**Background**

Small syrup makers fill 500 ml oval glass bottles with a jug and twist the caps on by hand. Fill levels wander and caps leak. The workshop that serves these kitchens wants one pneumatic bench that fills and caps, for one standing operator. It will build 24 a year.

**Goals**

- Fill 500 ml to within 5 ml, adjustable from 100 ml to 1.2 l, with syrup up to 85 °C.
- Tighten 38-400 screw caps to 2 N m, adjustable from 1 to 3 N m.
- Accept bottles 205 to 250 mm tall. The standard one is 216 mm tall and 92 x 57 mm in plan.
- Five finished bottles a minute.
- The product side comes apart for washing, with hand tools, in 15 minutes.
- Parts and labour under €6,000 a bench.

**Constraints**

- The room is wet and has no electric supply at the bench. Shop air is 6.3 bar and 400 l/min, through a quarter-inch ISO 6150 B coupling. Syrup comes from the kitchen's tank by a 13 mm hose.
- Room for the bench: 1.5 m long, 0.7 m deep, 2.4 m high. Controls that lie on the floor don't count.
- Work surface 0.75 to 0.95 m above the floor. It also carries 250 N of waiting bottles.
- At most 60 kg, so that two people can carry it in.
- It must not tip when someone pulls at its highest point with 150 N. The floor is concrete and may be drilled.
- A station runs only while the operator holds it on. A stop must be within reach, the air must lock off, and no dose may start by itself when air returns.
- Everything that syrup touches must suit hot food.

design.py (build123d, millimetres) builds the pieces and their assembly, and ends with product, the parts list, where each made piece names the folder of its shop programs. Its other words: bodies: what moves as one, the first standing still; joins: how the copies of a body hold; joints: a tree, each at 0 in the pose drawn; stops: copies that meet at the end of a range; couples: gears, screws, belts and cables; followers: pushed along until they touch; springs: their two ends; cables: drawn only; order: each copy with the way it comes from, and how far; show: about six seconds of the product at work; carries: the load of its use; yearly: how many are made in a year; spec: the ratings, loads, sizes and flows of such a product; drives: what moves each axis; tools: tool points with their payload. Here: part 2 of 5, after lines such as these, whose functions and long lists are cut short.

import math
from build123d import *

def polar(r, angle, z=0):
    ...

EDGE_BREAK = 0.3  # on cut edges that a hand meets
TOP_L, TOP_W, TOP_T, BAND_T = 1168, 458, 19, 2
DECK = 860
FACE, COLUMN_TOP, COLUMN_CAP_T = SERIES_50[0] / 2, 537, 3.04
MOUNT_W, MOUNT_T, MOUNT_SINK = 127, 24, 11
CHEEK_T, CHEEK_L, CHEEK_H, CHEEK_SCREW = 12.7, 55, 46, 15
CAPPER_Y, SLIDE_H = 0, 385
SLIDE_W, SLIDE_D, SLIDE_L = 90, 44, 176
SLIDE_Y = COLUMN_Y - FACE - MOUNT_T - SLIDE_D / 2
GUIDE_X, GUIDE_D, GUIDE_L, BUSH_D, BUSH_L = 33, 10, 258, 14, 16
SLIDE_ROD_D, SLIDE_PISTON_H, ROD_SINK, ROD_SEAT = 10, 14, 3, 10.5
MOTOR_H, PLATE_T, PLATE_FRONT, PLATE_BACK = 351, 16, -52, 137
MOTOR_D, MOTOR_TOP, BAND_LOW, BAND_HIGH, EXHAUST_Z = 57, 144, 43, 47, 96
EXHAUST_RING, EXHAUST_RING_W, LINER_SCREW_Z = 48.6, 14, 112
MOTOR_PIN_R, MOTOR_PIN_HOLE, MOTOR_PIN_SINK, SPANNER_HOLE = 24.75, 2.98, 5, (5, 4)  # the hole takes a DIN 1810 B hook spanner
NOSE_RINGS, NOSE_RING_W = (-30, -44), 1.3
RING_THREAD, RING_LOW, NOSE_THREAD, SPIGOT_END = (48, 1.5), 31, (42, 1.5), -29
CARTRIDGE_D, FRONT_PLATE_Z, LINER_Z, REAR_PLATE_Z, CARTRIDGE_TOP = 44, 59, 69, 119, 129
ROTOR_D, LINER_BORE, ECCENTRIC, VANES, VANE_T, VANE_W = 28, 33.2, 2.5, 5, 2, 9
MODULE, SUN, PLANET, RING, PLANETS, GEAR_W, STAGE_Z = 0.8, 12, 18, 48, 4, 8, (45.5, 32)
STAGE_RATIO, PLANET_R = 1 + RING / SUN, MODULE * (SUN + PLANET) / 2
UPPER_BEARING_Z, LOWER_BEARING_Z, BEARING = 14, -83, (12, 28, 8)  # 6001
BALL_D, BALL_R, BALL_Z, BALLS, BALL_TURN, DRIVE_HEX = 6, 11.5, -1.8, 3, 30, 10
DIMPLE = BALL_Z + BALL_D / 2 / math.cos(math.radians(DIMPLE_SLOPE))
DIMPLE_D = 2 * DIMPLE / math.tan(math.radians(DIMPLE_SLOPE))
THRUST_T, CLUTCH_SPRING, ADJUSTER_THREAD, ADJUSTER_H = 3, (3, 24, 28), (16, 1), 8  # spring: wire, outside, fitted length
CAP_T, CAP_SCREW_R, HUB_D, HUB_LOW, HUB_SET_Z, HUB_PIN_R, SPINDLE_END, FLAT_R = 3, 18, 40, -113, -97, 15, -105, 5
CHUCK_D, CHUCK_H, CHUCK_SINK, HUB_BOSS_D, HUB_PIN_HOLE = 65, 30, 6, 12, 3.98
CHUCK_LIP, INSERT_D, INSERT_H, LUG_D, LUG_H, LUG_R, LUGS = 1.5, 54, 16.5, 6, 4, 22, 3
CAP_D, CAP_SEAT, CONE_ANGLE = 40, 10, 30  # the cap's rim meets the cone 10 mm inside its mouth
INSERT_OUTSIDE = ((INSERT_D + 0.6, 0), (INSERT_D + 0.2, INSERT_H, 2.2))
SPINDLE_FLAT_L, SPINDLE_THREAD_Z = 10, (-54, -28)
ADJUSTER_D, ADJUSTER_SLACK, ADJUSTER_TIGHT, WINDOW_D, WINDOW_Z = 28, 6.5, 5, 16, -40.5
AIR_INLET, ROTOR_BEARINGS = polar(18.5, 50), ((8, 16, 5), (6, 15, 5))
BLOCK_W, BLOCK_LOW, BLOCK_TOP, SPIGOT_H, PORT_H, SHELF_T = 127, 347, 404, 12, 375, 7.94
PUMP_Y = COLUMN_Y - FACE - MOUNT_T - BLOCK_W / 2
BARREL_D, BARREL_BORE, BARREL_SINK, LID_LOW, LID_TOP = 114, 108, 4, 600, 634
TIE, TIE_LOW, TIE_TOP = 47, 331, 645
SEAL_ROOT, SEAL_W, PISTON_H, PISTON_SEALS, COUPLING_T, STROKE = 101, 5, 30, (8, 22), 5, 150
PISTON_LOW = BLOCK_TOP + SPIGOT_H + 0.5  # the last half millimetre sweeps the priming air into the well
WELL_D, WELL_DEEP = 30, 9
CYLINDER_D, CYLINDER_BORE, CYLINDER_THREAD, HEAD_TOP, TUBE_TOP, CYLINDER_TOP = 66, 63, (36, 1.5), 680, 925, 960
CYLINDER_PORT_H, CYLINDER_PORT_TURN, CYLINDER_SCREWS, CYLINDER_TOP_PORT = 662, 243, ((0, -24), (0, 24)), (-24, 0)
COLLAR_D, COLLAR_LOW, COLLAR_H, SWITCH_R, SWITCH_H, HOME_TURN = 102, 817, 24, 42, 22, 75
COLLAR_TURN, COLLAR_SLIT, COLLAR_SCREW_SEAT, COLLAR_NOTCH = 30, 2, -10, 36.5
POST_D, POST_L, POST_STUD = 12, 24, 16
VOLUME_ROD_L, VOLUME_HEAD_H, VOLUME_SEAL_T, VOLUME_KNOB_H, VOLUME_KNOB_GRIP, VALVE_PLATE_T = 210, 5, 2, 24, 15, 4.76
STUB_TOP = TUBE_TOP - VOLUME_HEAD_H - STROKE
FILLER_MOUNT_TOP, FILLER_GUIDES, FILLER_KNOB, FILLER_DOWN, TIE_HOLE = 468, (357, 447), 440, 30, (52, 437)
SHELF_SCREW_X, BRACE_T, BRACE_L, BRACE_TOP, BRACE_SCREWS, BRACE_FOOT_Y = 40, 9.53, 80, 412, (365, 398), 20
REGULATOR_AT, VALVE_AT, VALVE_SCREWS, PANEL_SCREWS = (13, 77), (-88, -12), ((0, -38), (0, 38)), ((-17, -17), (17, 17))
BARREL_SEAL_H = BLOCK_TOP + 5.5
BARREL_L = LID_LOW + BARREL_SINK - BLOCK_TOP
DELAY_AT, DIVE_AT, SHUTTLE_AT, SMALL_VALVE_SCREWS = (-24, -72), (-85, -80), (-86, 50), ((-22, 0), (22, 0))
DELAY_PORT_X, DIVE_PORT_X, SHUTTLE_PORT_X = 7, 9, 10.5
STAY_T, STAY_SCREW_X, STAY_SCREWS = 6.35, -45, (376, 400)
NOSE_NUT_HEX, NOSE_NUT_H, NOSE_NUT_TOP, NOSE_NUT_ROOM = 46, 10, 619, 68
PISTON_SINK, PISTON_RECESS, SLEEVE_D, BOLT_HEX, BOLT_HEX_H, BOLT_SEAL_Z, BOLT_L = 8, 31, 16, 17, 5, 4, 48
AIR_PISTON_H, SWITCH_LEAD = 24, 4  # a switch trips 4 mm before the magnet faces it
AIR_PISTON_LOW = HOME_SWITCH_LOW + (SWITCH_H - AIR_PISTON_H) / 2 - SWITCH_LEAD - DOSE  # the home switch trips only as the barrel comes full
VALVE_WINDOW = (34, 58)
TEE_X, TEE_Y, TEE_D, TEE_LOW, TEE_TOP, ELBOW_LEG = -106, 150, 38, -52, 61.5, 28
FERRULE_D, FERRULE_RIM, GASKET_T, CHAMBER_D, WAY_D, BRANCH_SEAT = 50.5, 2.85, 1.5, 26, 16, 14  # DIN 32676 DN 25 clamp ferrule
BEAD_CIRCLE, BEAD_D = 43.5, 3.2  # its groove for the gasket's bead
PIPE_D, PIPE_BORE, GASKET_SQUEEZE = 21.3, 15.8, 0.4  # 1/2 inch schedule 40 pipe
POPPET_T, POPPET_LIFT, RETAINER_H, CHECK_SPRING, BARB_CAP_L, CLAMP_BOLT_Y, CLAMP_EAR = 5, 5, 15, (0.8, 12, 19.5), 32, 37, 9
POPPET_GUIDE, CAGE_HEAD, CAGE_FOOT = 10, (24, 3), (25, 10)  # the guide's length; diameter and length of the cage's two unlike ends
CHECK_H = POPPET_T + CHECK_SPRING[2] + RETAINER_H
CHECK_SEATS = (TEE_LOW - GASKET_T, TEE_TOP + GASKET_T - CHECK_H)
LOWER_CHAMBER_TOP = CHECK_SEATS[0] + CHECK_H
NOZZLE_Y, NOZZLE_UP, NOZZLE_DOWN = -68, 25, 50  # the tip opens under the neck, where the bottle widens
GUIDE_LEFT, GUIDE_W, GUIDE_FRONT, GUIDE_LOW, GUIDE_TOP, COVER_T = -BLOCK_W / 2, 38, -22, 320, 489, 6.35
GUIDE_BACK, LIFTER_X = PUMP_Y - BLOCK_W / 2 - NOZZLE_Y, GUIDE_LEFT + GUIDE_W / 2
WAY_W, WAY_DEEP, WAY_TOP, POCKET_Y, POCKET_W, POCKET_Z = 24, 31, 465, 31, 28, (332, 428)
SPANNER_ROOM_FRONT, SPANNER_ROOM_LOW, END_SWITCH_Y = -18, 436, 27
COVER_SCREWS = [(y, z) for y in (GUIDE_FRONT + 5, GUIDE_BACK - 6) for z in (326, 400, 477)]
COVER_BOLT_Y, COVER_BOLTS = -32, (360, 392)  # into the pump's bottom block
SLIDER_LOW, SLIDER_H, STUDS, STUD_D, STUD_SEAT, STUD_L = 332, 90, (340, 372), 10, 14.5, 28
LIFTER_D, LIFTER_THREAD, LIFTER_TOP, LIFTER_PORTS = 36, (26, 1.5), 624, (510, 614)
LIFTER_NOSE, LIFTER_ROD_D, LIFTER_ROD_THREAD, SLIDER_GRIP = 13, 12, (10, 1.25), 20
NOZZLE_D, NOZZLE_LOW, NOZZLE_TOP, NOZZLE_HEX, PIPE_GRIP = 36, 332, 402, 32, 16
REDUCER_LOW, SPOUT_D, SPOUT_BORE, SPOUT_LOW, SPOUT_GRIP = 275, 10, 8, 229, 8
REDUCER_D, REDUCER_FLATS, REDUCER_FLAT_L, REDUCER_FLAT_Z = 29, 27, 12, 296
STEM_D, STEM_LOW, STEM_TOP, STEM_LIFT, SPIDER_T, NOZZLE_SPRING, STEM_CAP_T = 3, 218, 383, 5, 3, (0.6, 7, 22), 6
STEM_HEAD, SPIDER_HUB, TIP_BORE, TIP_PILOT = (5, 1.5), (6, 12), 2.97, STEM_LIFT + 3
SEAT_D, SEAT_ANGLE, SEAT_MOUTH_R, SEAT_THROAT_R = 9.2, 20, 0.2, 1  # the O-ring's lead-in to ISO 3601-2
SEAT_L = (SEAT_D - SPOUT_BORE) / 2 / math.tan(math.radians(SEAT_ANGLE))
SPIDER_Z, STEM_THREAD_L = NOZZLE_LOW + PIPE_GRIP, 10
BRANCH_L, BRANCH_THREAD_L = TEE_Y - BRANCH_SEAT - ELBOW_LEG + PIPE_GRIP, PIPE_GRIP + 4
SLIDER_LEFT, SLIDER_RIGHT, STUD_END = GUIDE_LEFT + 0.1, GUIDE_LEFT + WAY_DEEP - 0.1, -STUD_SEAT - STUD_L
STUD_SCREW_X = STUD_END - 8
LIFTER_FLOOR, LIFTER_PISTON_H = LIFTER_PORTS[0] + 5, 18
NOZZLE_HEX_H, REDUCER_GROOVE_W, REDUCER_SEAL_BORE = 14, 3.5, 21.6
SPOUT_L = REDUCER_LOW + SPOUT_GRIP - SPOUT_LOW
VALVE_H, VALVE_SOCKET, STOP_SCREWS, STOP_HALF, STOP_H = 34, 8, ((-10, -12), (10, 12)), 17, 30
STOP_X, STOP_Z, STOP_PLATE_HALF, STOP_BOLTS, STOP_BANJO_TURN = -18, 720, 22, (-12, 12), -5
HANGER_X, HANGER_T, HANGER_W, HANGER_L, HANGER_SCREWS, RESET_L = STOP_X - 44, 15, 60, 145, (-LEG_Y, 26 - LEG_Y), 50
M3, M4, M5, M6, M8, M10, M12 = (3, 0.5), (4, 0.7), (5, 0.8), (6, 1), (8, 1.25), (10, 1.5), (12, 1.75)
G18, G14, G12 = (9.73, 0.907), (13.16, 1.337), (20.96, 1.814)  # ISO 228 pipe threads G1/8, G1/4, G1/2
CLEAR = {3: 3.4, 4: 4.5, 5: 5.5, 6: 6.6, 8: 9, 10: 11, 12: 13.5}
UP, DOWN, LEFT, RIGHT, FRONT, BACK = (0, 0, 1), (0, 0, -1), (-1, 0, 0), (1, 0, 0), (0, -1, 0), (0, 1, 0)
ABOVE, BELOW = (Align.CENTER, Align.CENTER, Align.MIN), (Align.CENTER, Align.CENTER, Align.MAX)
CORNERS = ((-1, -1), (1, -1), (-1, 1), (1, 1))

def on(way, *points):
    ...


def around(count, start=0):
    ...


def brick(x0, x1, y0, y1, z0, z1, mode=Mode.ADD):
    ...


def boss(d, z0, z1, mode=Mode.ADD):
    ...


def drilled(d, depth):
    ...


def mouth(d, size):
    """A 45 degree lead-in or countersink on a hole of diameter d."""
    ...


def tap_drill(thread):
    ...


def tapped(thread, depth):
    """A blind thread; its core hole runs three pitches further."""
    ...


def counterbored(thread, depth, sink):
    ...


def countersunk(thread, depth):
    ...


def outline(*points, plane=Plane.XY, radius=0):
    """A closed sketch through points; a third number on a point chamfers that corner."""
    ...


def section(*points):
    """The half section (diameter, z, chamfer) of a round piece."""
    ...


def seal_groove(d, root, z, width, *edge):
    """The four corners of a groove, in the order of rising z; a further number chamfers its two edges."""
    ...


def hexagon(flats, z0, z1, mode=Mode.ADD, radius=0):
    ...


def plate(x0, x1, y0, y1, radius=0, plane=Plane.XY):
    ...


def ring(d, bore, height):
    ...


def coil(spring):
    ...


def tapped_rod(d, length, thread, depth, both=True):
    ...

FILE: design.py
def make_motor_plate():
    with BuildPart() as piece:
        with BuildSketch() as sketch:
            add(plate(-SLIDE_W / 2, SLIDE_W / 2, PLATE_FRONT, PLATE_BACK))
            fillet(sketch.vertices().group_by(Axis.Y)[0], 18)
            fillet(sketch.vertices().group_by(Axis.Y)[-1], 3)
        extrude(amount=-PLATE_T)
        drilled(NOSE_THREAD[0] + 0.1, PLATE_T)
        mouth(NOSE_THREAD[0] + 0.1, 0.5)
        with on(UP, (0, MOTOR_PIN_R, 0)):  # its pin takes the motor's reaction
            drilled(MOTOR_PIN_HOLE, MOTOR_PIN_SINK - 0.5)
            drilled(2.8, MOTOR_PIN_SINK + 1)
        with on(UP, *[(x, SLIDE_Y - CAPPER_Y, 0) for x in (-GUIDE_X, GUIDE_X)]):  # reamed sockets take the chuck's moment
            drilled(GUIDE_D, ROD_SEAT - 0.5)
            drilled(GUIDE_D - 0.2, ROD_SEAT)
            mouth(GUIDE_D, 0.3)
        with on(UP, (0, SLIDE_Y - CAPPER_Y, 0)):
            drilled(SLIDE_ROD_D + 0.2, ROD_SEAT)
        with on(DOWN, *[(x, SLIDE_Y - CAPPER_Y, -PLATE_T) for x in (-GUIDE_X, 0, GUIDE_X)]):
            countersunk(M5, PLATE_T)
    return piece.part


# ======================================================================== Capper spindle
def make_motor_housing():
    """Screws down until its shoulder clamps the motor's cartridge; its rim stays clear of the ring gear's band.
    A ring groove leads the exhaust to the silencer, at whatever angle the thread stops."""
    bore, relief, chamber_top, rim = CARTRIDGE_D + 0.1, RING_THREAD[0] + 0.6, CARTRIDGE_TOP + 5, BAND_HIGH + 0.4
    with BuildPart() as housing:
        revolve(section((RING_THREAD[0], rim), (MOTOR_D, rim, 0.5), (MOTOR_D, MOTOR_TOP, 1.5), (G14[0], MOTOR_TOP), (G14[0], chamber_top),
                        (40, chamber_top), (40, CARTRIDGE_TOP), (bore, CARTRIDGE_TOP), *reversed(seal_groove(bore, EXHAUST_RING, EXHAUST_Z, EXHAUST_RING_W)),
                        (bore, FRONT_PLATE_Z + 5, 0.5), (relief, FRONT_PLATE_Z + 5), (relief, FRONT_PLATE_Z + 1), (RING_THREAD[0], FRONT_PLATE_Z + 1)), Axis.Z)
        with on(FRONT, (0, -MOTOR_D / 2, EXHAUST_Z)):
            drilled(G18[0], 12)
        with on(BACK, (0, MOTOR_D / 2, LINER_SCREW_Z)):  # its set screw keeps the liner from turning
            drilled(M4[0], 8)
        with on(BACK, (0, MOTOR_D / 2, CARTRIDGE_TOP + 8)):
            drilled(*SPANNER_HOLE)
    return housing.part


def make_gear_housing():
    relief, clutch_room, seat, seat_top = RING_THREAD[0] + 0.6, 35, BEARING[1] - 0.02, UPPER_BEARING_Z + BEARING[2]
    with BuildPart() as housing:
        revolve(section((clutch_room, SPIGOT_END, 0.3), (NOSE_THREAD[0], SPIGOT_END, 1), (NOSE_THREAD[0], 0), (MOTOR_D, 0, 0.5), (MOTOR_D, BAND_LOW, 0.5),
                        (RING_THREAD[0], BAND_LOW), (RING_THREAD[0], RING_LOW - 1), (relief, RING_LOW - 1), (relief, RING_LOW - 5), (24, RING_LOW - 5),
                        (24, seat_top), (seat, seat_top), (seat, UPPER_BEARING_Z, 0.5), (clutch_room, UPPER_BEARING_Z)), Axis.Z)
        with on(DOWN, (0, MOTOR_PIN_R, 0)):  # for the plate's pin
            drilled(3.1, MOTOR_PIN_SINK)
        with on(BACK, (0, MOTOR_D / 2, UPPER_BEARING_Z + BEARING[2] / 2)):
            drilled(*SPANNER_HOLE)
    return housing.part


def make_nose():
    """Holds the clutch and the spindle bearing, and clamps the motor plate against the gear housing."""
    relief, room, step, floor, seat_top = NOSE_THREAD[0] + 0.6, tap_drill(NOSE_THREAD), -56, -68, LOWER_BEARING_Z + BEARING[2]
    slim, rings = 49, [corner for z in sorted(NOSE_RINGS) for corner in seal_groove(MOTOR_D, MOTOR_D - 1.2, z, NOSE_RING_W, EDGE_BREAK)]
    with BuildPart() as nose:
        revolve(section((BEARING[1], LOWER_BEARING_Z, 0.5), (slim, LOWER_BEARING_Z, 2), (slim, step - 6), (MOTOR_D, step), *rings, (MOTOR_D, -PLATE_T, 0.5),
                        (NOSE_THREAD[0], -PLATE_T), (NOSE_THREAD[0], SPIGOT_END - 1), (relief, SPIGOT_END - 1), (relief, SPIGOT_END - 5),
                        (room, SPIGOT_END - 5), (room, floor), (24, floor), (24, seat_top), (BEARING[1], seat_top)), Axis.Z)
        with on(BACK, (0, MOTOR_D / 2, WINDOW_Z)):  # window for setting the torque
            drilled(WINDOW_D, 14)
        with on(BACK, (0, slim / 2, seat_top)):
            drilled(*SPANNER_HOLE)
        with on(DOWN, *[polar(CAP_SCREW_R, a, LOWER_BEARING_Z) for a in around(3)]):
            tapped(M3, 7)
    return nose.part


def make_window_plug():
    with BuildPart() as plug:
        revolve(section((0, -6), (WINDOW_D + 0.3, -6, 1), (WINDOW_D + 0.3, 0), (WINDOW_D + 4, 0), (WINDOW_D + 4, 1.5, 0.5), (0, 1.5)), Axis.Z)
    return plug.part


def make_bearing_cap():
    with BuildPart() as cap:
        revolve(section((24, 0), (45, 0, 0.5), (45, CAP_T), (24, CAP_T)), Axis.Z)
        with on(DOWN, *[polar(CAP_SCREW_R, a) for a in around(3)]):
            countersunk(M3, CAP_T)
    return cap.part


def make_clutch_driver():
    """Its three dimples push the balls out at the set torque."""
    with BuildPart() as driver:
        revolve(section((0, 0), (33, 0, 0.5), (33, 8), (16, UPPER_BEARING_Z), (0, UPPER_BEARING_Z)), Axis.Z)
        hexagon(DRIVE_HEX, 0, UPPER_BEARING_Z, Mode.SUBTRACT, 0.8)
        with on(DOWN, *[polar(BALL_R, a) for a in around(BALLS, BALL_TURN)]):
            Cone(0, DIMPLE_D / 2, DIMPLE, align=BELOW, mode=Mode.SUBTRACT)
    return driver.part


def make_spindle():
    flange_top, flange_low, shoulder = -0.4, -4.2, LOWER_BEARING_Z + BEARING[2]
    with BuildPart() as spindle:
        revolve(section((0, SPINDLE_END), (BEARING[0], SPINDLE_END, 0.5), (BEARING[0], shoulder), (14.5, shoulder), (14.5, SPINDLE_THREAD_Z[0] - 1),
                        (ADJUSTER_THREAD[0], SPINDLE_THREAD_Z[0]), (ADJUSTER_THREAD[0], flange_low), (33, flange_low), (33, flange_top), (6, flange_top),
                        (6, 8, 0.5), (0, 8)), Axis.Z)
        with on(UP, *[polar(BALL_R, a, flange_top) for a in around(BALLS, BALL_TURN)]):
            drilled(BALL_D + 0.1, flange_top - flange_low)
        with on(DOWN, (0, 0, SPINDLE_END)):
            tapped(M6, 16)
        for way in (RIGHT, FRONT):  # flats for the hub's set screws
            with on(way, (FLAT_R * way[0], FLAT_R * way[1], HUB_SET_Z)):
                Box(SPINDLE_FLAT_L, BEARING[0], 2, align=ABOVE, mode=Mode.SUBTRACT)
    return spindle.part


def make_thrust_ring():
    with BuildPart() as piece:
        revolve(section((16.4, 0, 0.3), (31, 0, 0.3), (31, THRUST_T, 0.3), (16.4, THRUST_T, 0.6)), Axis.Z)
    return piece.part


def make_clutch_spring():
    return coil(CLUTCH_SPRING)


def make_adjuster():
    with BuildPart() as nut:
        revolve(section((ADJUSTER_THREAD[0], 0), (ADJUSTER_D, 0, 0.5), (ADJUSTER_D, ADJUSTER_H, 0.5), (ADJUSTER_THREAD[0], ADJUSTER_H)), Axis.Z)
        with on(BACK, (0, ADJUSTER_D / 2, ADJUSTER_H / 2)):
            drilled(M4[0], ADJUSTER_D / 2)
        for way in (LEFT, FRONT, RIGHT):  # for a tommy bar
            with on(way, (ADJUSTER_D / 2 * way[0], ADJUSTER_D / 2 * way[1], ADJUSTER_H / 2)):
                drilled(3.5, 3.5)
    return nut.part


def make_drive_hub():
    """Its boss passes through the chuck, so that the screw clamps steel on steel."""
    bore, boss_d, top = BEARING[0] + 0.1, HUB_BOSS_D - 0.1, LOWER_BEARING_Z - CAP_T - 1
    with BuildPart() as hub:
        revolve(section((CLEAR[6], HUB_LOW - CHUCK_SINK), (boss_d, HUB_LOW - CHUCK_SINK, 0.5), (boss_d, HUB_LOW), (HUB_D, HUB_LOW, 1), (HUB_D, top, 1), (16, top),
                        (16, LOWER_BEARING_Z), (bore, LOWER_BEARING_Z, 0.3), (bore, SPINDLE_END - 1), (CLEAR[6], SPINDLE_END - 1)), Axis.Z)
        for way in (RIGHT, FRONT):
            with on(way, (HUB_D / 2 * way[0], HUB_D / 2 * way[1], HUB_SET_Z)):
                drilled(M6[0], HUB_D / 2)
        with on(DOWN, *[polar(HUB_PIN_R, a, HUB_LOW) for a in around(2, 45)]):
            drilled(HUB_PIN_HOLE, 6)
            drilled(3.8, 8)
    return hub.part


def make_chuck():
    """z = 0 bears on the drive hub. A lip keeps the insert in, and three holes take its lugs."""
    lip, floor = CHUCK_LIP - CHUCK_H, CHUCK_LIP + INSERT_H - CHUCK_H
    with BuildPart() as chuck:
        revolve(section((INSERT_D - 2, -CHUCK_H, 0.5), (CHUCK_D, -CHUCK_H, 1.5), (CHUCK_D, 0, 2), (HUB_BOSS_D, 0), (HUB_BOSS_D, -CHUCK_SINK),
                        (19, -CHUCK_SINK), (19, floor), (INSERT_D - 2, floor), (INSERT_D - 2, floor - 1), (INSERT_D, floor - 1), (INSERT_D, lip), (INSERT_D - 2, lip)), Axis.Z)
        with on(UP, *[polar(HUB_PIN_R, a) for a in around(2, 45)]):
            drilled(4.1, 7)
        with on(DOWN, *[polar(LUG_R, a, floor) for a in around(LUGS)]):
            drilled(LUG_D, LUG_H + 0.5)
    return chuck.part


def make_chuck_insert():
    """A rubber cone that grips the ribbed rim of a cap of 33 to 45 mm, and is wide enough to let go of it."""
    cone = [(CAP_D + 2 * (CAP_SEAT - z) * math.tan(math.radians(CONE_ANGLE)), z) for z in (INSERT_H, CAP_SEAT / 2)]
    with BuildPart() as insert:
        revolve(section((46.5, 0), *INSERT_OUTSIDE, *cone), Axis.Z)
        with Locations(*[polar(LUG_R, a, INSERT_H) for a in around(LUGS)]):
            Cone(LUG_D / 2, LUG_D / 2 - 0.1, LUG_H, align=ABOVE)
    return insert.part


# ---- The bought vane motor and its gearbox
def teeth(count, tip, root, thin, turn, z):
    """An involute outline; tip and root are in modules from the pitch circle, thin is the backlash."""
    pitch = MODULE * count / 2
    base = pitch * math.cos(math.radians(20))
    involute = lambda r: math.tan(math.acos(min(base / r, 1))) - math.acos(min(base / r, 1))
    half = lambda r: math.degrees((math.pi / 2 - thin / MODULE) / count + involute(pitch) - involute(r))
    radii = [pitch + MODULE * k for k in (-root, -0.4, 0, tip / 2, tip)]
    flank = [(r, -half(r)) for r in radii] + [(r, half(r)) for r in reversed(radii)]
    return outline(*[polar(r, a + middle)[:2] for middle in around(count, turn) for r, a in flank], plane=Plane.XY.offset(z))


def make_ring_gear():
    with BuildPart() as gear:
        boss(RING_THREAD[0], RING_LOW, FRONT_PLATE_Z)
        boss(MOTOR_D - 1, BAND_LOW, BAND_HIGH)
        extrude(teeth(RING, 1.1, 0.75, -0.1, 180 / RING, RING_LOW), FRONT_PLATE_Z - RING_LOW, mode=Mode.SUBTRACT)
    return gear.part


def make_planet():
    with BuildPart() as planet:
        extrude(teeth(PLANET, 0.8, 1.1, 0.08, 180 / PLANET, 0), GEAR_W)
        boss(4.05, 0, GEAR_W, Mode.SUBTRACT)
    return planet.part


def carrier_disc(z):
    boss(35, z - 4.5, z - 0.3)
    with PolarLocations(PLANET_R, PLANETS):
        boss(4, z - 0.3, z + GEAR_W + 0.5)


def make_first_carrier():
    with BuildPart() as carrier:
        carrier_disc(STAGE_Z[0])
        extrude(teeth(SUN, 0.8, 1.1, 0.08, 0, STAGE_Z[1]), GEAR_W + 1)
        boss(4, STAGE_Z[1] - 6, STAGE_Z[1])
    return carrier.part


def make_output_carrier():
    with BuildPart() as carrier:
        carrier_disc(STAGE_Z[1])
        boss(16, UPPER_BEARING_Z + BEARING[2], STAGE_Z[1] - 4)
        boss(BEARING[0], UPPER_BEARING_Z, STAGE_Z[1] - 4)
        hexagon(DRIVE_HEX - 0.1, 0, UPPER_BEARING_Z, radius=1.2)
        boss(4.05, STAGE_Z[1] - 6.2, STAGE_Z[1], Mode.SUBTRACT)
        boss(6.05, 0, 9, Mode.SUBTRACT)
    return carrier.part


def make_motor_liner():
    """The bore lies off centre: it seals on the rotor at the rear and exhausts at the front."""
    with BuildPart() as liner:
        boss(CARTRIDGE_D, LINER_Z, REAR_PLATE_Z)
        with Locations((0, -ECCENTRIC)):
            boss(LINER_BORE, LINER_Z, REAR_PLATE_Z, Mode.SUBTRACT)
        with Locations(AIR_INLET):
            boss(4.5, LINER_Z + 10, REAR_PLATE_Z, Mode.SUBTRACT)
        with on(polar(1, 50), *[(*AIR_INLET[:2], LINER_Z + z) for z in (14, 25, 36)]):
            drilled(3.5, 6)
        with on(FRONT, (0, -CARTRIDGE_D / 2, EXHAUST_Z)):
            drilled(7, 6)
        with Locations((0, 18)):  # locating pin
            boss(3, REAR_PLATE_Z, REAR_PLATE_Z + 4)
    return liner.part


def make_front_end_plate():
    with BuildPart() as end:
        revolve(section((16, FRONT_PLATE_Z), (CARTRIDGE_D, FRONT_PLATE_Z, 0.5), (CARTRIDGE_D, LINER_Z), (9, LINER_Z), (9, LINER_Z - 3),
                        (14, LINER_Z - 3), (14, LINER_Z - 4), (16, LINER_Z - 4)), Axis.Z)
    return end.part


def make_rear_end_plate():
    with BuildPart() as end:
        revolve(section((7, REAR_PLATE_Z), (CARTRIDGE_D, REAR_PLATE_Z), (CARTRIDGE_D, CARTRIDGE_TOP, 0.5), (15, CARTRIDGE_TOP), (15, REAR_PLATE_Z + 4),
                        (13, REAR_PLATE_Z + 4), (13, REAR_PLATE_Z + 3), (7, REAR_PLATE_Z + 3)), Axis.Z)
        with Locations(AIR_INLET):
            boss(4.5, REAR_PLATE_Z, CARTRIDGE_TOP, Mode.SUBTRACT)
        with Locations((0, 18)):
            boss(3, REAR_PLATE_Z, REAR_PLATE_Z + 5, Mode.SUBTRACT)
    return end.part


def make_rotor():
    with BuildPart() as rotor:
        boss(ROTOR_D, LINER_Z + 0.05, REAR_PLATE_Z - 0.05)
        with PolarLocations(0, VANES):
            brick(ROTOR_D / 2 - VANE_W - 0.3, ROTOR_D, -VANE_T / 2 - 0.03, VANE_T / 2 + 0.03, LINER_Z, REAR_PLATE_Z, Mode.SUBTRACT)
        boss(ROTOR_BEARINGS[0][0], STAGE_Z[0] + GEAR_W + 1, LINER_Z + 0.05)
        boss(ROTOR_BEARINGS[1][0], REAR_PLATE_Z - 0.05, CARTRIDGE_TOP - 1)
        extrude(teeth(SUN, 0.8, 1.1, 0.08, 0, STAGE_Z[0]), GEAR_W + 1)
    return rotor.part


def make_vane():
    """Its rounded edge lies at x = 0."""
    with BuildPart() as vane:
        brick(-VANE_W, -VANE_T / 2, -VANE_T / 2, VANE_T / 2, 0.1, REAR_PLATE_Z - LINER_Z - 0.1)
        with Locations((-VANE_T / 2, 0)):
            boss(VANE_T, 0.1, REAR_PLATE_Z - LINER_Z - 0.1)
    return vane.part


def vane_reach(angle):
    """How far from the rotor's axis a vane's edge meets the liner."""
    along, across = polar(ECCENTRIC, angle + 90)[:2]
    return along + math.sqrt(((LINER_BORE - VANE_T) / 2) ** 2 - across**2) + VANE_T / 2 - 0.02


def inner_ring(bearing):
    return ring(bearing[0] + 0.32 * (bearing[1] - bearing[0]), bearing[0], bearing[2])


def outer_ring(bearing):
    return ring(bearing[1], bearing[0] + 0.32 * (bearing[1] - bearing[0]) + 0.1, bearing[2])


# ======================================================================== Dosing pump
def make_filler_mount():
    """y = 0 bears on the column; z is the height above the deck."""
    with BuildPart() as mount:
        brick(-MOUNT_W / 2, MOUNT_W / 2, -MOUNT_T, 0, BLOCK_LOW, FILLER_MOUNT_TOP)
        with on(FRONT, *[(0, -MOUNT_T, h) for h in FILLER_GUIDES], *[(FACE + CHEEK_T / 2, -MOUNT_T, FILLER_KNOB + side * CHEEK_SCREW) for side in (-1, 1)]):
            counterbored(M6, MOUNT_T, MOUNT_SINK)
        with on(FRONT, (TIE_HOLE[0], -MOUNT_T, TIE_HOLE[1])):
            drilled(9, MOUNT_T)
        with on(DOWN, *[(side * SHELF_SCREW_X, -MOUNT_T / 2, BLOCK_LOW) for side in (-1, 1)]):
            tapped(M6, 14)
        with on(RIGHT, *[(MOUNT_W / 2, -MOUNT_T / 2, h) for h in BRACE_SCREWS]):
            tapped(M6, 12)
        with on(BACK, *[(STAY_SCREW_X, 0, h) for h in STAY_SCREWS]):
            tapped(M6, 15)
    return mount.part


def make_pipe_stay():
    """Drawn flat: x runs from the barrel's axis to the right, y is the height above the deck. It takes the valves' weight and the hoses' pull off the plastic elbow.
    Its fork is open upward, so that block, pipe and valves lift out as one for washing."""
    low, high, end = PORT_H - 20, STAY_SCREWS[1] + 11, STAY_SCREW_X + 14
    with BuildPart() as stay:
        with BuildSketch():
            add(plate(TEE_X - 22, end, low, high, 5))
            with Locations((TEE_X, (PORT_H + high) / 2)):
                SlotCenterToCenter(high - PORT_H, PIPE_D + 0.6, rotation=90, mode=Mode.SUBTRACT)
            with Locations(*[(STAY_SCREW_X, h) for h in STAY_SCREWS]):
                SlotCenterToCenter(4, CLEAR[6], mode=Mode.SUBTRACT)
        extrude(amount=STAY_T)
    return stay.part


def make_pump_shelf():
    half = BLOCK_W / 2
    with BuildPart() as shelf:
        extrude(plate(-half, half, -half, half + MOUNT_T, 2), SHELF_T)
        with GridLocations(2 * TIE, 2 * TIE, 2, 2):
            boss(M6[0], 0, SHELF_T, Mode.SUBTRACT)
        with Locations(*[(side * SHELF_SCREW_X, half + MOUNT_T / 2) for side in (-1, 1)]):
            boss(CLEAR[6], 0, SHELF_T, Mode.SUBTRACT)
        with on(RIGHT, (half, BRACE_FOOT_Y, SHELF_T / 2)):
            tapped(M4, 12)
    return shelf.part


def make_brace():
    """Drawn flat: x runs from the barrel's axis toward the rear, y is the height above the deck."""
    back = BLOCK_W / 2 + MOUNT_T
    with BuildPart() as brace:
        extrude(plate(back - BRACE_L, back, BLOCK_LOW - SHELF_T - 3, BRACE_TOP, 2), BRACE_T)
        with on(UP, *[(back - MOUNT_T / 2, h, BRACE_T) for h in BRACE_SCREWS]):
            countersunk(M6, BRACE_T)
        with on(UP, (BRACE_FOOT_Y, BLOCK_LOW - SHELF_T / 2, BRACE_T)):
            countersunk(M4, BRACE_T)
    return brace.part


def make_bottom_block():
    half, spigot, top = BLOCK_W / 2, BARREL_BORE - 0.6, BLOCK_TOP + SPIGOT_H
    with BuildPart() as block:
        extrude(plate(-half, half, -half, half, 2, Plane.XY.offset(BLOCK_LOW)), BLOCK_TOP - BLOCK_LOW)
        revolve(section((0, BLOCK_TOP), (spigot, BLOCK_TOP), *seal_groove(spigot, SEAL_ROOT, BARREL_SEAL_H, SEAL_W), (spigot, top, 1), (0, top)), Axis.Z)
        with on(UP, *[(i * TIE, j * TIE, BLOCK_TOP) for i, j in CORNERS]):
            drilled(7.5, BLOCK_TOP - BLOCK_LOW)
        with on(UP, (0, 0, top)):
            drilled(WELL_D, WELL_DEEP)
            drilled(WAY_D, top - PORT_H + WAY_D / 2 + 0.5)
        with on(LEFT, (-half, 0, PORT_H)):
            drilled(G12[0], 17)
            drilled(tap_drill(G12), 23)
            drilled(WAY_D - 1, half)
        with on(LEFT, *[(-half, COVER_BOLT_Y, h) for h in COVER_BOLTS]):
            tapped(M6, 15)
    return block.part


def make_barrel():
    with BuildPart() as barrel:
        revolve(section((BARREL_BORE, 0, 1), (BARREL_D, 0), (BARREL_D, BARREL_L), (BARREL_BORE, BARREL_L, 1)), Axis.Z)
    return barrel.part


def make_lid():
    half = BLOCK_W / 2
    with BuildPart() as lid:
        extrude(plate(-half, half, -half, half, 2, Plane.XY.offset(LID_LOW)), LID_TOP - LID_LOW)
        with on(DOWN, (0, 0, LID_LOW)):
            drilled(BARREL_D + 0.2, BARREL_SINK)
            mouth(BARREL_D + 0.2, 0.5)
            drilled(NOSE_NUT_ROOM, NOSE_NUT_TOP - LID_LOW)
            drilled(CYLINDER_THREAD[0] + 0.2, LID_TOP - LID_LOW)
        with on(UP, *[(i * TIE, j * TIE, LID_TOP) for i, j in CORNERS], (20, 42, LID_TOP)):  # the fifth hole vents the barrel
            drilled(CLEAR[6], LID_TOP - LID_LOW)
    return lid.part


def make_tie_rod():
    with BuildPart() as rod:
        revolve(section((0, 0), (M6[0], 0, 0.5), (M6[0], TIE_TOP - TIE_LOW, 0.5), (0, TIE_TOP - TIE_LOW)), Axis.Z)
    return rod.part


def make_piston():
    """1 mm under the bore: PTFE grows by 0.8 in syrup of 85 C."""
    d = BARREL_BORE - 1
    grooves = [corner for z in PISTON_SEALS for corner in seal_groove(d, SEAL_ROOT, z, SEAL_W)]
    with BuildPart() as piston:
        revolve(section((PISTON_RECESS, 0, 0.5), (d, 0, 1), *grooves, (d, PISTON_H, 1), (SLEEVE_D, PISTON_H), (SLEEVE_D, PISTON_SINK), (PISTON_RECESS, PISTON_SINK)), Axis.Z)
    return piston.part


def make_coupling():
    """Spreads the rod's thrust over the piston; the wide socket lets the two find their own centres."""
    with BuildPart() as coupling:
        revolve(section((CLEAR[10], 0), (56, 0, 0.5), (56, COUPLING_T, 0.5), (21, COUPLING_T, 0.3), (21, COUPLING_T - 2), (CLEAR[10], COUPLING_T - 2)), Axis.Z)
    return coupling.part


def make_piston_bolt():
    """z = 0 is the piston's underside; the head lies flush there, and leaves no pocket for air.
    An O-ring on the head shuts the piston's hole, and the shoulder takes the preload off the PTFE."""
    head, shoulder = PISTON_RECESS - 0.1, SLEEVE_D - 0.1
    with BuildPart() as bolt:
        revolve(section((0, -BOLT_HEX_H), (19, -BOLT_HEX_H, 0.5), (19, 0), (head, 0, 0.5), *seal_groove(head, PISTON_RECESS - 4.2, BOLT_SEAL_Z, 3.3), (head, PISTON_SINK, 0.5),
                        (shoulder, PISTON_SINK), (shoulder, PISTON_H, 0.3), (M10[0], PISTON_H), (M10[0], BOLT_L, 1), (0, BOLT_L)), Axis.Z)
        with PolarLocations(BOLT_HEX / 2, 6):
            brick(0, 3, -6, 6, -BOLT_HEX_H, 0, Mode.SUBTRACT)
    return bolt.part


def make_dosing_cylinder():
    floor, nose = AIR_PISTON_LOW, LID_LOW + 8
    with BuildPart() as cylinder:
        revolve(section((20.1, nose), (CYLINDER_THREAD[0], nose, 1), (CYLINDER_THREAD[0], LID_TOP), (CYLINDER_D + 2, LID_TOP, 1), (CYLINDER_D + 2, HEAD_TOP, 1),
                        (CYLINDER_D, HEAD_TOP), (CYLINDER_D, TUBE_TOP - 1), (CYLINDER_D - 1.5, TUBE_TOP), (CYLINDER_D, TUBE_TOP + 1), (CYLINDER_D, CYLINDER_TOP, 1),
                        (M12[0], CYLINDER_TOP), (M12[0], TUBE_TOP), (CYLINDER_BORE, TUBE_TOP), (CYLINDER_BORE, floor), (28, floor),
                        (28, CYLINDER_PORT_H - 8), (20.1, CYLINDER_PORT_H - 8)), Axis.Z)
        with on(polar(1, CYLINDER_PORT_TURN), polar(CYLINDER_D / 2 - 1, CYLINDER_PORT_TURN, CYLINDER_PORT_H)):
            boss(19, 0, 4, Mode.SUBTRACT)
            drilled(G14[0], 10)
            drilled(7, 22)
        with on(UP, (*CYLINDER_TOP_PORT, CYLINDER_TOP)):
            drilled(G14[0], 10)
            drilled(7, CYLINDER_TOP - TUBE_TOP)
        with on(UP, *[(*point, CYLINDER_TOP) for point in CYLINDER_SCREWS]):
            tapped(M6, 14)
    return cylinder.part


def make_nose_nut():
    with BuildPart() as nut:
        hexagon(NOSE_NUT_HEX, 0, NOSE_NUT_H)
        boss(CYLINDER_THREAD[0], 0, NOSE_NUT_H, Mode.SUBTRACT)
    return nut.part


def make_dosing_rod():
    """Rod and magnet piston; the stub on top meets the volume screw."""
    low, top = PISTON_LOW + PISTON_H + COUPLING_T - 2, AIR_PISTON_LOW + AIR_PISTON_H
    with BuildPart() as rod:
        revolve(section((0, low), (20, low, 0.5), (20, AIR_PISTON_LOW), (CYLINDER_BORE - 0.1, AIR_PISTON_LOW, 1), (CYLINDER_BORE - 0.1, top, 1), (20, top),
                        (20, STUB_TOP, 1), (0, STUB_TOP)), Axis.Z)
        with on(DOWN, (0, 0, low)):
            tapped(M10, 20)
    return rod.part


def make_volume_screw():
    """The cylinder's own stop screw; its head keeps it from being screwed out."""
    with BuildPart() as screw:
        revolve(section((0, 0), (18, 0, 0.5), (18, VOLUME_HEAD_H), (M12[0], VOLUME_HEAD_H), (M12[0], VOLUME_ROD_L, 1), (0, VOLUME_ROD_L)), Axis.Z)
    return screw.part


def make_volume_knob():
    with BuildPart() as knob:
        revolve(section((0, 0), (22, 0, 0.5), (22, 6), (30, 6, 1), (30, VOLUME_KNOB_H, 1.5), (0, VOLUME_KNOB_H)), Axis.Z)
        with on(DOWN, (0, 0, 0)):
            drilled(M12[0], VOLUME_KNOB_GRIP)
            drilled(tap_drill(M12), VOLUME_KNOB_GRIP + 3.5)
    return knob.part


def make_switch_collar():
    """A slit clamp that grips the dosing cylinder's thin tube all round, and carries the switch that reports a full barrel."""
    with BuildPart() as collar:
        revolve(section((CYLINDER_D + 0.3, 0, 0.5), (COLLAR_D, 0, 1.5), (COLLAR_D, COLLAR_H, 2), (CYLINDER_D + 0.3, COLLAR_H, 0.5)), Axis.Z)
        brick(-COLLAR_SLIT / 2, COLLAR_SLIT / 2, 0, COLLAR_D, 0, COLLAR_H, Mode.SUBTRACT)  # slit
        brick(-COLLAR_D, COLLAR_SCREW_SEAT, COLLAR_NOTCH, COLLAR_D, 0, COLLAR_H, Mode.SUBTRACT)
        with on(LEFT, (COLLAR_SCREW_SEAT, SWITCH_R, COLLAR_H / 2)):
            drilled(CLEAR[6], -COLLAR_SCREW_SEAT)
        with on(LEFT, (COLLAR_SLIT / 2, SWITCH_R, COLLAR_H / 2)):
            tapped(M6, 16)
        with on(DOWN, polar(SWITCH_R, HOME_TURN - COLLAR_TURN)):
            tapped(M8, POST_STUD + 1)
    return collar.part


def make_switch_post():
    with BuildPart() as post:
        revolve(section((0, -POST_STUD), (M8[0], -POST_STUD, 0.8), (M8[0], -2.5), (6.4, -2.5), (6.4, 0), (POST_D, 0), (POST_D, POST_L, 0.5), (0, POST_L)), Axis.Z)
        with on(UP, (0, 0, POST_L)):
            tapped(M3, 10)
        with on(RIGHT, (POST_D / 2, 0, POST_L / 4)):  # for a tommy bar
            drilled(3, POST_D)
    return post.part


def make_valve_plate():
    with BuildPart() as piece:
        with BuildSketch():
            add(outline((-118, -96), (10, -96), (45, -38), (45, 108), (-20, 108), (-50, 66), (-118, 66), radius=6))
            with Locations((CYLINDER_TOP_PORT[0] / 2, 0)):  # clears the quick exhaust, and lifts off over the volume knob
                SlotCenterToCenter(-CYLINDER_TOP_PORT[0], 31, mode=Mode.SUBTRACT)
            with Locations(REGULATOR_AT):
                Circle(17.25, mode=Mode.SUBTRACT)
                with Locations(*PANEL_SCREWS):
                    Circle(2.5, mode=Mode.SUBTRACT)
            with Locations(VALVE_AT):
                RectangleRounded(*VALVE_WINDOW, 5, mode=Mode.SUBTRACT)
                with Locations(*VALVE_SCREWS):
                    Circle(2.5, mode=Mode.SUBTRACT)
            for centre, port_x, width in ((DELAY_AT, DELAY_PORT_X, 13), (DIVE_AT, DIVE_PORT_X, 13), (SHUTTLE_AT, SHUTTLE_PORT_X, 11)):
                with Locations(centre):
                    SlotCenterToCenter(2 * port_x, width, mode=Mode.SUBTRACT)
            with Locations(DELAY_AT, DIVE_AT, SHUTTLE_AT), Locations(*SMALL_VALVE_SCREWS):
                Circle(2.5, mode=Mode.SUBTRACT)
        extrude(amount=VALVE_PLATE_T)
        with on(UP, *[(*point, VALVE_PLATE_T) for point in CYLINDER_SCREWS]):  # flush heads let a spanner swing on the jam nut
            countersunk(M6, VALVE_PLATE_T)
    return piece.part


def make_stop_hanger():
    """z = 0 bears on the top's underside, y = 0 is its front. Two screws keep it from turning when the button is struck."""
    with BuildPart() as hanger:
        brick(-HANGER_T / 2, HANGER_T / 2, 0, HANGER_W, -HANGER_L, 0)
        with on(UP, *[(0, y + TOP_W / 2) for y in HANGER_SCREWS]):
            tapped(M8, 14)
        with on(FRONT, *[(0, 0, STOP_Z + z - DECK + TOP_T) for z in STOP_BOLTS]):
            tapped(M6, 10)
    return hanger.part


def make_stop_plate():
    """Drawn flat: x runs to the right from the stop button's axis, y up. It carries the stop valve beside the hanger."""
    leg = HANGER_X - STOP_X
    with BuildPart() as piece:
        with BuildSketch():
            add(plate(leg - HANGER_T / 2, STOP_PLATE_HALF, -STOP_PLATE_HALF, STOP_PLATE_HALF, 4))
            with Locations(*[(-y, x) for x, y in STOP_SCREWS]):
                Circle(2.5, mode=Mode.SUBTRACT)
            with Locations(*[(leg, y) for y in STOP_BOLTS]):
                Circle(CLEAR[6] / 2, mode=Mode.SUBTRACT)
        extrude(amount=VALVE_PLATE_T)
    return piece.part


# ======================================================================== Check valves
def ferrule(d, z, way):
    """The corners of a clamp ferrule, from its face at z back to a tube of diameter d."""
    back = FERRULE_RIM + (FERRULE_D - d) / 2 * math.tan(math.radians(20))
    return (FERRULE_D, z), (FERRULE_D, z + way * FERRULE_RIM), (d, z + way * back)


def bead_groove(z):
    """The groove for the gasket's bead, in a ferrule's face at z."""
    with Locations((0, 0, z)):
        Torus(BEAD_CIRCLE / 2, BEAD_D / 2, mode=Mode.SUBTRACT)


def make_gasket():
    """z = 0 is its middle; it is drawn as thick as it is before the clamp squeezes it."""
    half = (GASKET_T + GASKET_SQUEEZE) / 2
    with BuildPart() as gasket:
        boss(FERRULE_D, -half, half)
        boss(CHAMBER_D + 0.2, -half, half, Mode.SUBTRACT)
        with BuildSketch(Plane.XZ) as beads:
            with Locations((BEAD_CIRCLE / 2, 0)):
                SlotCenterToCenter(2 * half, BEAD_D - 0.1, rotation=90)
        revolve(beads.sketch, Axis.Z)
    return gasket.part


def make_valve_tee():
    """Each chamber ends in a step that takes only the right end of a cage: one put in upside down stands proud, and the clamp won't close."""
    head, foot = CAGE_HEAD[0] + 0.1, CAGE_FOOT[0] + 0.1
    head_low, foot_top = LOWER_CHAMBER_TOP - CAGE_HEAD[1], CHECK_SEATS[1] + CAGE_FOOT[1]
    with BuildPart() as tee:
        revolve(section((CHAMBER_D, TEE_LOW, 0.5), *ferrule(TEE_D, TEE_LOW, 1), *reversed(ferrule(TEE_D, TEE_TOP, -1)), (CHAMBER_D, TEE_TOP, 0.5),
                        (CHAMBER_D, foot_top), (foot, foot_top), (foot, CHECK_SEATS[1]), (WAY_D, CHECK_SEATS[1]), (WAY_D, LOWER_CHAMBER_TOP),
                        (head, LOWER_CHAMBER_TOP), (head, head_low), (CHAMBER_D, head_low)), Axis.Z)
        for z in (TEE_LOW, TEE_TOP):
            bead_groove(z)
        with on(FRONT, (0, -TEE_D / 2, 0)):
            drilled(PIPE_D + 0.2, TEE_D / 2 - BRANCH_SEAT)
            drilled(14, TEE_D / 2)
    return tee.part


def make_branch_pipe():
    with BuildPart() as pipe:
        revolve(section((PIPE_BORE, 0), (G12[0], 0, 1.2), (G12[0], BRANCH_THREAD_L + 3), (PIPE_D, BRANCH_THREAD_L + 3.5), (PIPE_D, BRANCH_L, 0.5), (PIPE_BORE, BRANCH_L)), Axis.Z)
    return pipe.part


def make_barb_cap():
    """Takes a 13 mm hose. The lower one's face is the inlet valve's seat, and the hose from the user's tank goes on it."""
    with BuildPart() as cap:
        revolve(section((WAY_D, 0), *ferrule(25, 0, 1), (25, 13, 1), (14.5, 13), (14.5, BARB_CAP_L - 7), (15.7, BARB_CAP_L - 7), (15.7, BARB_CAP_L - 6),
                        (12.5, BARB_CAP_L), (10.5, BARB_CAP_L), (10.5, 6), (WAY_D, 6)), Axis.Z)
        bead_groove(0)
    return cap.part


def make_poppet():
    """Its stem fills the whole guide, so that its face stays within 0.7 mm of the seat's axis."""
    shoulder = POPPET_T + CHECK_SPRING[2] - POPPET_LIFT
    top = shoulder + POPPET_LIFT + POPPET_GUIDE
    with BuildPart() as poppet:
        revolve(section((0, 0), (20, 0, 0.5), (20, POPPET_T, 1), (9.5, POPPET_T), (9.5, shoulder), (6, shoulder), (6, top, 0.5), (0, top)), Axis.Z)
    return poppet.part


def make_retainer():
    """A cage round the poppet, z = 0 at the seat. It is shut in between the tee and the cap, and slides out for cleaning."""
    d, bore, web, (head, head_l), (foot, foot_l) = CHAMBER_D - 0.1, 23, CHECK_H - RETAINER_H, CAGE_HEAD, CAGE_FOOT
    web_top, foot_top, head_low = web + POPPET_GUIDE, foot_l + 0.5, CHECK_H - head_l - 0.5
    with BuildPart() as retainer:
        revolve(section((bore, 0.2), (foot, 0.2, 0.2), (foot, foot_top), (d, foot_top), (d, head_low), (head, head_low), (head, CHECK_H, 0.2), (head - 2, CHECK_H),
                        (head - 2, web_top), (6.2, web_top), (6.2, web), (bore, web)), Axis.Z)
        with PolarLocations(8.5, 6):
            boss(4.5, web, web_top, Mode.SUBTRACT)
    return retainer.part


def make_check_spring():
    return coil(CHECK_SPRING)


def make_clamp_half():
    """Half of a two-bolt ferrule clamp, on the +x side; z = 0 is the middle of the gasket."""
    rim, lip = GASKET_T / 2 + FERRULE_RIM, GASKET_T / 2 + ferrule(42, 0, 1)[2][1]
    with BuildPart() as half:
        revolve(section((42, -8), (60, -8, 1.5), (60, 8, 1.5), (42, 8), (42, lip), (FERRULE_D, rim), (52, rim), (52, -rim), (FERRULE_D, -rim), (42, -lip)), Axis.Z)
        brick(-40, 1, -40, 40, -8, 8, Mode.SUBTRACT)
        for side in (-1, 1):
            with Locations((0, side * CLAMP_BOLT_Y)):
                brick(1, CLAMP_EAR, -9 if side > 0 else -7, 7 if side > 0 else 9, -7, 7)
                with on(RIGHT, (CLAMP_EAR, 0, 0)):
                    drilled(CLEAR[6], CLAMP_EAR)
    return half.part


def make_pump_elbow():
    """A grey polypropylene street elbow: the taper end points along +x into the block, with thread to spare for aiming it, and the socket along +y."""
    reach = -TEE_X - BLOCK_W / 2
    with BuildPart() as elbow:
        Sphere(16.5, rotation=(0, 20, 45))
        with on(RIGHT, (0, 0, 0)):
            boss(28, 0, reach - 3)
            boss(G12[0], 0, reach + 14)
        with on(BACK, (0, 0, 0)):
            boss(32, 0, ELBOW_LEG)
            boss(G12[0], ELBOW_LEG - PIPE_GRIP - 2, ELBOW_LEG, Mode.SUBTRACT)
            boss(15, -7, ELBOW_LEG, Mode.SUBTRACT)
        with on(RIGHT, (0, 0, 0)):
            boss(14, 0, reach + 14, Mode.SUBTRACT)
    return elbow.part

# ======================================================================== Nozzle
def make_guide_block():
    right, slot = GUIDE_LEFT + GUIDE_W, STUD_D + 1
    with BuildPart() as block:
        brick(GUIDE_LEFT, right, GUIDE_FRONT, GUIDE_BACK, GUIDE_LOW, GUIDE_TOP)
        with BuildSketch(Plane.YZ.offset(GUIDE_LEFT)):  # the slider's way drains at the bottom; the second pocket saves weight
            with Locations((0, WAY_TOP)):
                RectangleRounded(WAY_W, 200, 7, align=(Align.CENTER, Align.MAX))
            add(plate(POCKET_Y - POCKET_W / 2, POCKET_Y + POCKET_W / 2, *POCKET_Z, 7))
            add(plate(SPANNER_ROOM_FRONT, POCKET_Y + POCKET_W / 2, SPANNER_ROOM_LOW, WAY_TOP, 7))  # with the nozzle raised, a spanner swings here on the slider's nut
        extrude(amount=WAY_DEEP, mode=Mode.SUBTRACT)
        with BuildSketch(Plane.YZ.offset(right)):
            with Locations((0, (STUDS[1] + NOZZLE_UP + slot) - 100)):
                SlotOverall(200, slot, rotation=90)
        extrude(amount=WAY_DEEP - GUIDE_W, mode=Mode.SUBTRACT)
        with on(UP, (LIFTER_X, 0, GUIDE_TOP)):
            tapped(LIFTER_THREAD, LIFTER_NOSE + 1)
            drilled(LIFTER_ROD_D + 4, GUIDE_TOP - WAY_TOP + 6)
        with on(UP, (LIFTER_X, END_SWITCH_Y, GUIDE_TOP)):
            tapped(M8, POST_STUD + 1)
        with on(LEFT, *[(GUIDE_LEFT, y, z) for y, z in COVER_SCREWS]):
            tapped(M4, 11)
    return block.part


def make_guide_cover():
    """Drawn flat: x runs from the nozzle's axis toward the rear, y is the height above the deck. Its tab hangs the guide on the pump."""
    bolt = PUMP_Y + COVER_BOLT_Y - NOZZLE_Y
    with BuildPart() as cover:
        extrude(outline((GUIDE_FRONT, GUIDE_LOW), (GUIDE_BACK, GUIDE_LOW), (GUIDE_BACK, BLOCK_LOW), (bolt + 10, BLOCK_LOW), (bolt + 10, BLOCK_TOP),
                        (GUIDE_BACK, BLOCK_TOP), (GUIDE_BACK, GUIDE_TOP), (GUIDE_FRONT, GUIDE_TOP), radius=2), COVER_T)
        with Locations(*COVER_SCREWS):
            boss(CLEAR[4], 0, COVER_T, Mode.SUBTRACT)
        with Locations(*[(bolt, h) for h in COVER_BOLTS]):
            boss(CLEAR[6], 0, COVER_T, Mode.SUBTRACT)
    return cover.part


def make_slider():
    half, top = WAY_W / 2 - 0.1, SLIDER_LOW + SLIDER_H
    with BuildPart() as slider:
        brick(SLIDER_LEFT, SLIDER_RIGHT, -half, half, SLIDER_LOW, top)
        with on(RIGHT, *[(SLIDER_RIGHT, 0, h) for h in STUDS]):
            drilled(STUD_D + 0.1, SLIDER_RIGHT - STUD_END)
        with on(LEFT, *[(SLIDER_LEFT, 0, h) for h in STUDS]):
            counterbored(M5, WAY_DEEP, STUD_SCREW_X - SLIDER_LEFT)
        with on(UP, (LIFTER_X, 0, top)):
            tapped(LIFTER_ROD_THREAD, SLIDER_GRIP + 1)
    return slider.part


def make_nozzle_stud():
    return tapped_rod(STUD_D, STUD_L, M5, 14, both=False)


def make_nozzle_cylinder():
    roof, low, top = LIFTER_FLOOR + LIFTER_PISTON_H + NOZZLE_UP + NOZZLE_DOWN, LIFTER_PORTS[0] + 12, LIFTER_PORTS[1] - 10
    bore, nose = LIFTER_ROD_D + 0.1, GUIDE_TOP - LIFTER_NOSE
    seam = lambda z: ((LIFTER_D, z - 0.6), (LIFTER_D - 1, z), (LIFTER_D, z + 0.6))
    with BuildPart() as cylinder:
        revolve(section((bore, nose), (LIFTER_THREAD[0], nose, 1), (LIFTER_THREAD[0], GUIDE_TOP), (LIFTER_D, GUIDE_TOP, 0.5), *seam(low), *seam(top),
                        (LIFTER_D, LIFTER_TOP, 1), (16, LIFTER_TOP), (16, LIFTER_TOP + 22, 1.5), (0, LIFTER_TOP + 22), (0, LIFTER_PORTS[1] + 3), (12, LIFTER_PORTS[1] + 3),
                        (12, roof), (32, roof), (32, LIFTER_FLOOR), (17, LIFTER_FLOOR), (17, LIFTER_PORTS[0] - 3), (bore, LIFTER_PORTS[0] - 3)), Axis.Z)
        with on(LEFT, *[(1 - LIFTER_D / 2, 0, h) for h in LIFTER_PORTS]):
            boss(15, 0, 2, Mode.SUBTRACT)
            drilled(G18[0], 7)
            drilled(4, 13)
        with on(LEFT, (-8, 0, LIFTER_TOP + 13)):
            drilled(6, 16)
    return cylinder.part


def make_nozzle_rod():
    d, top, piston = LIFTER_ROD_THREAD[0], SLIDER_LOW + SLIDER_H, LIFTER_FLOOR + NOZZLE_DOWN
    with BuildPart() as rod:
        revolve(section((0, top - SLIDER_GRIP), (d, top - SLIDER_GRIP, 0.6), (d, top + 8), (LIFTER_ROD_D, top + 8), (LIFTER_ROD_D, piston), (31.9, piston, 0.5),
                        (31.9, piston + LIFTER_PISTON_H, 0.5), (0, piston + LIFTER_PISTON_H)), Axis.Z)
        with PolarLocations(LIFTER_ROD_D / 2 - 1, 2, 90):  # spanner flats
            brick(0, 2, -5, 5, top + 10, top + 17, Mode.SUBTRACT)
    return rod.part


def make_nozzle_body():
    bore, thread_low = tap_drill(G12), NOZZLE_LOW + REDUCER_GROOVE_W
    with BuildPart() as body:
        revolve(section((REDUCER_SEAL_BORE, NOZZLE_LOW, 0.5), (NOZZLE_D, NOZZLE_LOW, 1), (NOZZLE_D, NOZZLE_TOP, 1), (G12[0], NOZZLE_TOP), (G12[0], NOZZLE_TOP - PIPE_GRIP - 1),
                        (bore, NOZZLE_TOP - PIPE_GRIP - 1), (bore, SPIDER_Z + 2), (G12[0], SPIDER_Z + 2), (G12[0], thread_low), (REDUCER_SEAL_BORE, thread_low)), Axis.Z)
        with PolarLocations(NOZZLE_HEX / 2, 6):
            brick(0, 5, -12, 12, NOZZLE_LOW, NOZZLE_LOW + NOZZLE_HEX_H, Mode.SUBTRACT)
        with on(LEFT, *[(-NOZZLE_D / 2, 0, h) for h in STUDS]):
            drilled(STUD_D + 0.1, NOZZLE_D / 2 - STUD_SEAT)
    return body.part


def make_reducer():
    socket, seat, neck = SPOUT_D + 0.1, REDUCER_LOW + SPOUT_GRIP, NOZZLE_LOW - 12
    with BuildPart() as reducer:
        revolve(section((socket, REDUCER_LOW), (14, REDUCER_LOW), (REDUCER_D, REDUCER_LOW + 12), (REDUCER_D, neck, 1), (26, neck), (26, NOZZLE_LOW), (18.4, NOZZLE_LOW),
                        (18.4, NOZZLE_LOW + REDUCER_GROOVE_W), (G12[0], NOZZLE_LOW + REDUCER_GROOVE_W), (G12[0], SPIDER_Z, 1.2), (15, SPIDER_Z),
                        (15, seat + 5), (SPOUT_BORE, seat + 5), (SPOUT_BORE, seat), (socket, seat)), Axis.Z)
        with PolarLocations(REDUCER_FLATS / 2, 2):  # spanner flats
            brick(0, 2, -8, 8, REDUCER_FLAT_Z - REDUCER_FLAT_L / 2, REDUCER_FLAT_Z + REDUCER_FLAT_L / 2, Mode.SUBTRACT)
    return reducer.part


def make_spout():
    """The cone in its lower end leads the tip's O-ring in and is its seat; both its edges are rounded."""
    with BuildPart() as spout:
        with BuildSketch(Plane.XZ) as wall:
            add(outline((SEAT_D / 2, 0), (SPOUT_D / 2, 0), (SPOUT_D / 2, SPOUT_L), (SPOUT_BORE / 2, SPOUT_L), (SPOUT_BORE / 2, SEAT_L)))
            fillet(wall.vertices().sort_by_distance((SEAT_D / 2, 0, 0))[0], SEAT_MOUTH_R)
            fillet(wall.vertices().sort_by_distance((SPOUT_BORE / 2, SEAT_L, 0))[0], SEAT_THROAT_R)
        revolve(axis=Axis.Z)
    return spout.part


def make_spider():
    """Its long hub keeps the stem within 0.8 mm of the spout's axis."""
    d, bore, (hub, hub_l) = tap_drill(G12) - 0.25, STEM_D + 0.1, SPIDER_HUB
    with BuildPart() as spider:
        revolve(section((bore, -hub_l), (hub, -hub_l, 0.5), (hub, 0), (d, 0, 0.3), (d, SPIDER_T, 0.3), (bore, SPIDER_T)), Axis.Z)
        with PolarLocations(5.5, 6):
            boss(3.5, 0, SPIDER_T, Mode.SUBTRACT)
    return spider.part


def make_stem():
    """A headed wire: the tip sits on the head, and can't drop into a bottle."""
    with BuildPart() as stem:
        boss(STEM_D, 0, STEM_TOP - STEM_LOW)
        boss(STEM_HEAD[0], 0, STEM_HEAD[1])
    return stem.part
